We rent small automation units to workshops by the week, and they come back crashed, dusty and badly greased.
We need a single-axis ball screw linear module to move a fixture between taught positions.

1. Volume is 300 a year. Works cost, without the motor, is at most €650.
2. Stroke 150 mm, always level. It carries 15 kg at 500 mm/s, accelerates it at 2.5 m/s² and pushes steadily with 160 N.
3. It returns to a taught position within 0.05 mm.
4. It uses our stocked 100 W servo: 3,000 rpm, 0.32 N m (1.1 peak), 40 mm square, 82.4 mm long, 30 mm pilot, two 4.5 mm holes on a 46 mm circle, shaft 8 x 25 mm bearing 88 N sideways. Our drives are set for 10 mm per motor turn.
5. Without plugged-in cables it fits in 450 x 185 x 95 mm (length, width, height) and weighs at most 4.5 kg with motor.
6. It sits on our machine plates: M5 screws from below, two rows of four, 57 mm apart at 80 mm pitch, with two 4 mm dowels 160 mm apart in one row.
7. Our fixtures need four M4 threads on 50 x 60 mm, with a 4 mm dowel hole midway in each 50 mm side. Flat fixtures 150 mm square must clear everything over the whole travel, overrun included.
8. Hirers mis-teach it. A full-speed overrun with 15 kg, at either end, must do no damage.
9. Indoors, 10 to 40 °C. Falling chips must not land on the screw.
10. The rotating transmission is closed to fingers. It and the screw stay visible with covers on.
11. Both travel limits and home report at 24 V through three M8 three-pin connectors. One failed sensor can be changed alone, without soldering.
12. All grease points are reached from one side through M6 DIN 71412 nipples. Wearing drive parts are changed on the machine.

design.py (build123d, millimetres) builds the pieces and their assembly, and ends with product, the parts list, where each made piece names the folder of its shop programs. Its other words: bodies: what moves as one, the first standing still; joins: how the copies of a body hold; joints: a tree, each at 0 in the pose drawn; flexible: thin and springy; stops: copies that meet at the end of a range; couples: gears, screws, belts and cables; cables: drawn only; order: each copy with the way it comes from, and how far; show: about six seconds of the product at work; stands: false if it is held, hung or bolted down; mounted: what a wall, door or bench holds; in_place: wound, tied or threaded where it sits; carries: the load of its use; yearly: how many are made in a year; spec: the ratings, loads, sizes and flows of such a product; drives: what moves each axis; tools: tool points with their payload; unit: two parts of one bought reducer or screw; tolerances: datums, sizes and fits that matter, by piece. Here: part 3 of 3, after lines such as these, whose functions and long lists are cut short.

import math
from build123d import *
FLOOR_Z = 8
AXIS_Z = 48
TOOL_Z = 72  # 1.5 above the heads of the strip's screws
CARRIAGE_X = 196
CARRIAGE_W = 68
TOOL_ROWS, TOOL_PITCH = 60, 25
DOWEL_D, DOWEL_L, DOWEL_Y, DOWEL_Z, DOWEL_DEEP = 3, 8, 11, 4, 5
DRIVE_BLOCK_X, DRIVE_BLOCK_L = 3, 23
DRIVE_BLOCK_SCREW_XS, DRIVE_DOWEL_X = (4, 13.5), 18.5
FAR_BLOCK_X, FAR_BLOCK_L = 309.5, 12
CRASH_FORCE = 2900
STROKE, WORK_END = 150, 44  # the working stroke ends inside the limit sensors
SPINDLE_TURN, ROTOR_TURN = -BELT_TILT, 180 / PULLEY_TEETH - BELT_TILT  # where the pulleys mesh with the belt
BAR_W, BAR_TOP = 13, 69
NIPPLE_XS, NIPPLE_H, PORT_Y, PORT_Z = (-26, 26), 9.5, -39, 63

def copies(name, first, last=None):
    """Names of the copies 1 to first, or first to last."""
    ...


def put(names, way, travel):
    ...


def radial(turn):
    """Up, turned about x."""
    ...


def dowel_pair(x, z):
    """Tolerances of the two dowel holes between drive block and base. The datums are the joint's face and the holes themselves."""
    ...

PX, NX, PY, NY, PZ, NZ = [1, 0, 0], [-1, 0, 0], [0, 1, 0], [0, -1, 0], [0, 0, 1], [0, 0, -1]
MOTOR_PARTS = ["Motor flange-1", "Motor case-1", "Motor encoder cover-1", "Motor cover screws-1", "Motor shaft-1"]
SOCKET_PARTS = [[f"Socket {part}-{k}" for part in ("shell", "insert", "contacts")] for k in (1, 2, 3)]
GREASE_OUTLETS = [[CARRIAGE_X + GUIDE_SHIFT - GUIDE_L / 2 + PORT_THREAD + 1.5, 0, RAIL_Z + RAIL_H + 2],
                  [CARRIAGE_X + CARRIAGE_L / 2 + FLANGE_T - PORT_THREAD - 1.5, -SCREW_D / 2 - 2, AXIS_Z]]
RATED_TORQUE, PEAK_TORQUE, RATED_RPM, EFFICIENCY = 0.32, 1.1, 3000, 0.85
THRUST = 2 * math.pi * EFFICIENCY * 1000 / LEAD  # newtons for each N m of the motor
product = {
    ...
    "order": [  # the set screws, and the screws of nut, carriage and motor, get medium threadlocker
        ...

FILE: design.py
        # The carriage is run to the far end, where the nut centres the screw and so the far block. The block is squared to the
        # base's end and screwed tight. Once the drag is even over the stroke, the base is spotted, drilled and reamed through the heel's holes.
        put(copies("Heel dowel", 2), PZ, 60),
        put("Flag-1", NY, 10),
        put(copies("Flag screw", 2), NY, 12),
        {"group": "grease bar", "steps": [{"put": ["Grease bar-1"]}, put(copies("Grease nipple", 2), NY, 10), put("Elbow-2", NX, 10), put("Straight fitting-1", PX, 10)]},
        put("@grease bar", NY, 20),
        put(copies("Grease bar screw", 2), NY, 20),
        {"put": ["Guide tube-1", "Nut tube-1"], "in_place": "threaded"},  # bent by hand and pushed into their fittings
        put(copies("Slot nut", 6), PX, 290),
        *[step for k in (1, 2, 3) for step in (
            {"group": f"sensor {k}", "steps": [
                {"put": [f"Sensor bracket-{k}"]},
                put(copies("Sensor nut", 2 * k - 1, 2 * k), NZ, 6),
                put(f"Sensor-{k}", PZ, 15),
                put(copies("Sensor screw", 2 * k - 1, 2 * k), PZ, 20)]},
            put(f"@sensor {k}", NY, 25))],
        put(copies("Bracket screw", 6), NY, 28),  # each bracket is slid along its slot until it trips where it should
        put("Drive plate-1", NX, 32),
        put(copies("Drive plate screw", 4), NX, 16),
        put("Tension bar-1", PX, 10),
        put(copies("Tension bar screw", 2), PX, 18),
        put("Pulley-1", NX, 24),
        *[put(f"Set screw-{k}", radial(turn), 12) for k, turn in ((1, SPINDLE_TURN), (2, SPINDLE_TURN - 90))],
        {"group": "motor", "steps": [
            {"put": ["Motor plate-1"]},
            put(MOTOR_PARTS, PX, 35),
            put(copies("Motor screw", 2), PX, 85),
            put("Motor pulley-1", NX, 24),
            *[put(f"Set screw-{k}", radial(turn), 12) for k, turn in ((3, ROTOR_TURN), (4, ROTOR_TURN - 90))]]},
        put("@motor", PX, 40),
        put(copies("Clamp washer", 4), PX, 10),
        put(copies("Clamp screw", 4), PX, 16),
        {"put": ["Belt-1"], "in_place": "wound"},  # looped over the flanges with the motor slid in, and changed the same way
        # These pull the motor out with 75 N; only then are the clamp screws tightened. The peak torque takes 32 N
        # of each span's 37.5 N, so neither goes slack, and the motor's shaft bears 88 N.
        put(copies("Tension screw", 2), PY, 20),
        {"group": "end plate", "steps": [
            {"put": ["End plate-1"]},
            put("Strip seat-1", NX, 10),
            put(copies("Seat screw", 2), PX, 20),
            *[put(parts, PX, 12) for parts in SOCKET_PARTS]]},  # plug and lead go through the hole first
        put("@end plate", PX, 15),  # its leads slide into the open slot of the wall, and are then laid in their groove
        put(copies("End plate screw", 4), PX, 16),
        put(copies("Sensor plug", 3), PX, 6),  # each comes up through the slot in its bracket's floor
        {"put": copies("Cable tie", 3), "in_place": "tied"},
        put("Top strip-1", PZ, 15),
        put(copies("Strip sleeve", 2), PZ, 6),
        put(copies("Strip screw", 4), PZ, 12),
        {"group": "guard", "steps": [
            {"put": ["Guard-1"]},
            put(copies("Clinch nut", 4), NZ, 6),  # pressed in before the guard is coated, and plugged for it
            put(copies("Clinch nut", 5, 8), PX, 6),
            put("Top pane-1", PZ, 10),
            put(copies("Pane screw", 4), PZ, 10),
            put("End pane-1", NX, 10),
            put(copies("Pane screw", 5, 8), NX, 10)]},
        put("@guard", NX, 35),
        put(copies("Guard screw", 2), NY, 10),
        put(copies("Guard screw", 3, 4), PY, 10),
    ],
    "show": [
        {"move": {"travel": WORK_END}, "seconds": 1},
        {"move": {"travel": WORK_END - STROKE}, "seconds": 2},
        {"move": {"travel": WORK_END - STROKE / 2}, "seconds": 1.2},
        {"move": {"travel": WORK_END}, "seconds": 1.2},
        {"move": {"travel": 0}, "seconds": 0.8},
    ],
    "stands": False,
    "mounted": ["Base-1"],
    "tolerances": {
        "Base": dowel_pair(DRIVE_BLOCK_X + DRIVE_DOWEL_X, (DOWEL_Z + FLOOR_Z) / 2),
        "Drive block": dowel_pair(DRIVE_DOWEL_X, FLOOR_Z + DOWEL_DEEP / 2),
        "together": [["Base", "Far block"]],
    },
    "spec": {
        "grams": 3200,
        "mates": [["Carriage-1", "M4"], ["Base-1", "M5"]],
        "work": [{"drive": "motor", "by": "motor", "out": "travel", "travel": STROKE, "newtons": 160, "rated": 1000 * RATED_TORQUE}],
        "flows": [{"of": "grease", "bar": 5, "bore": 1.5, "in": [CARRIAGE_X + x, 1 - CARRIAGE_W / 2 - BAR_W - NIPPLE_H, PORT_Z], "out": out} for x, out in zip(NIPPLE_XS, GREASE_OUTLETS)],
        "loads": [{"on": "Carriage-1", "newtons": math.floor(PEAK_TORQUE * THRUST), "way": way, "at": [CARRIAGE_X, TOOL_ROWS / 2, TOOL_Z]} for way in (PX, NX)]
        + [{"on": "Far block-1", "newtons": CRASH_FORCE, "way": PX, "at": [FAR_BLOCK_X, 0, AXIS_Z]}],
    },
}
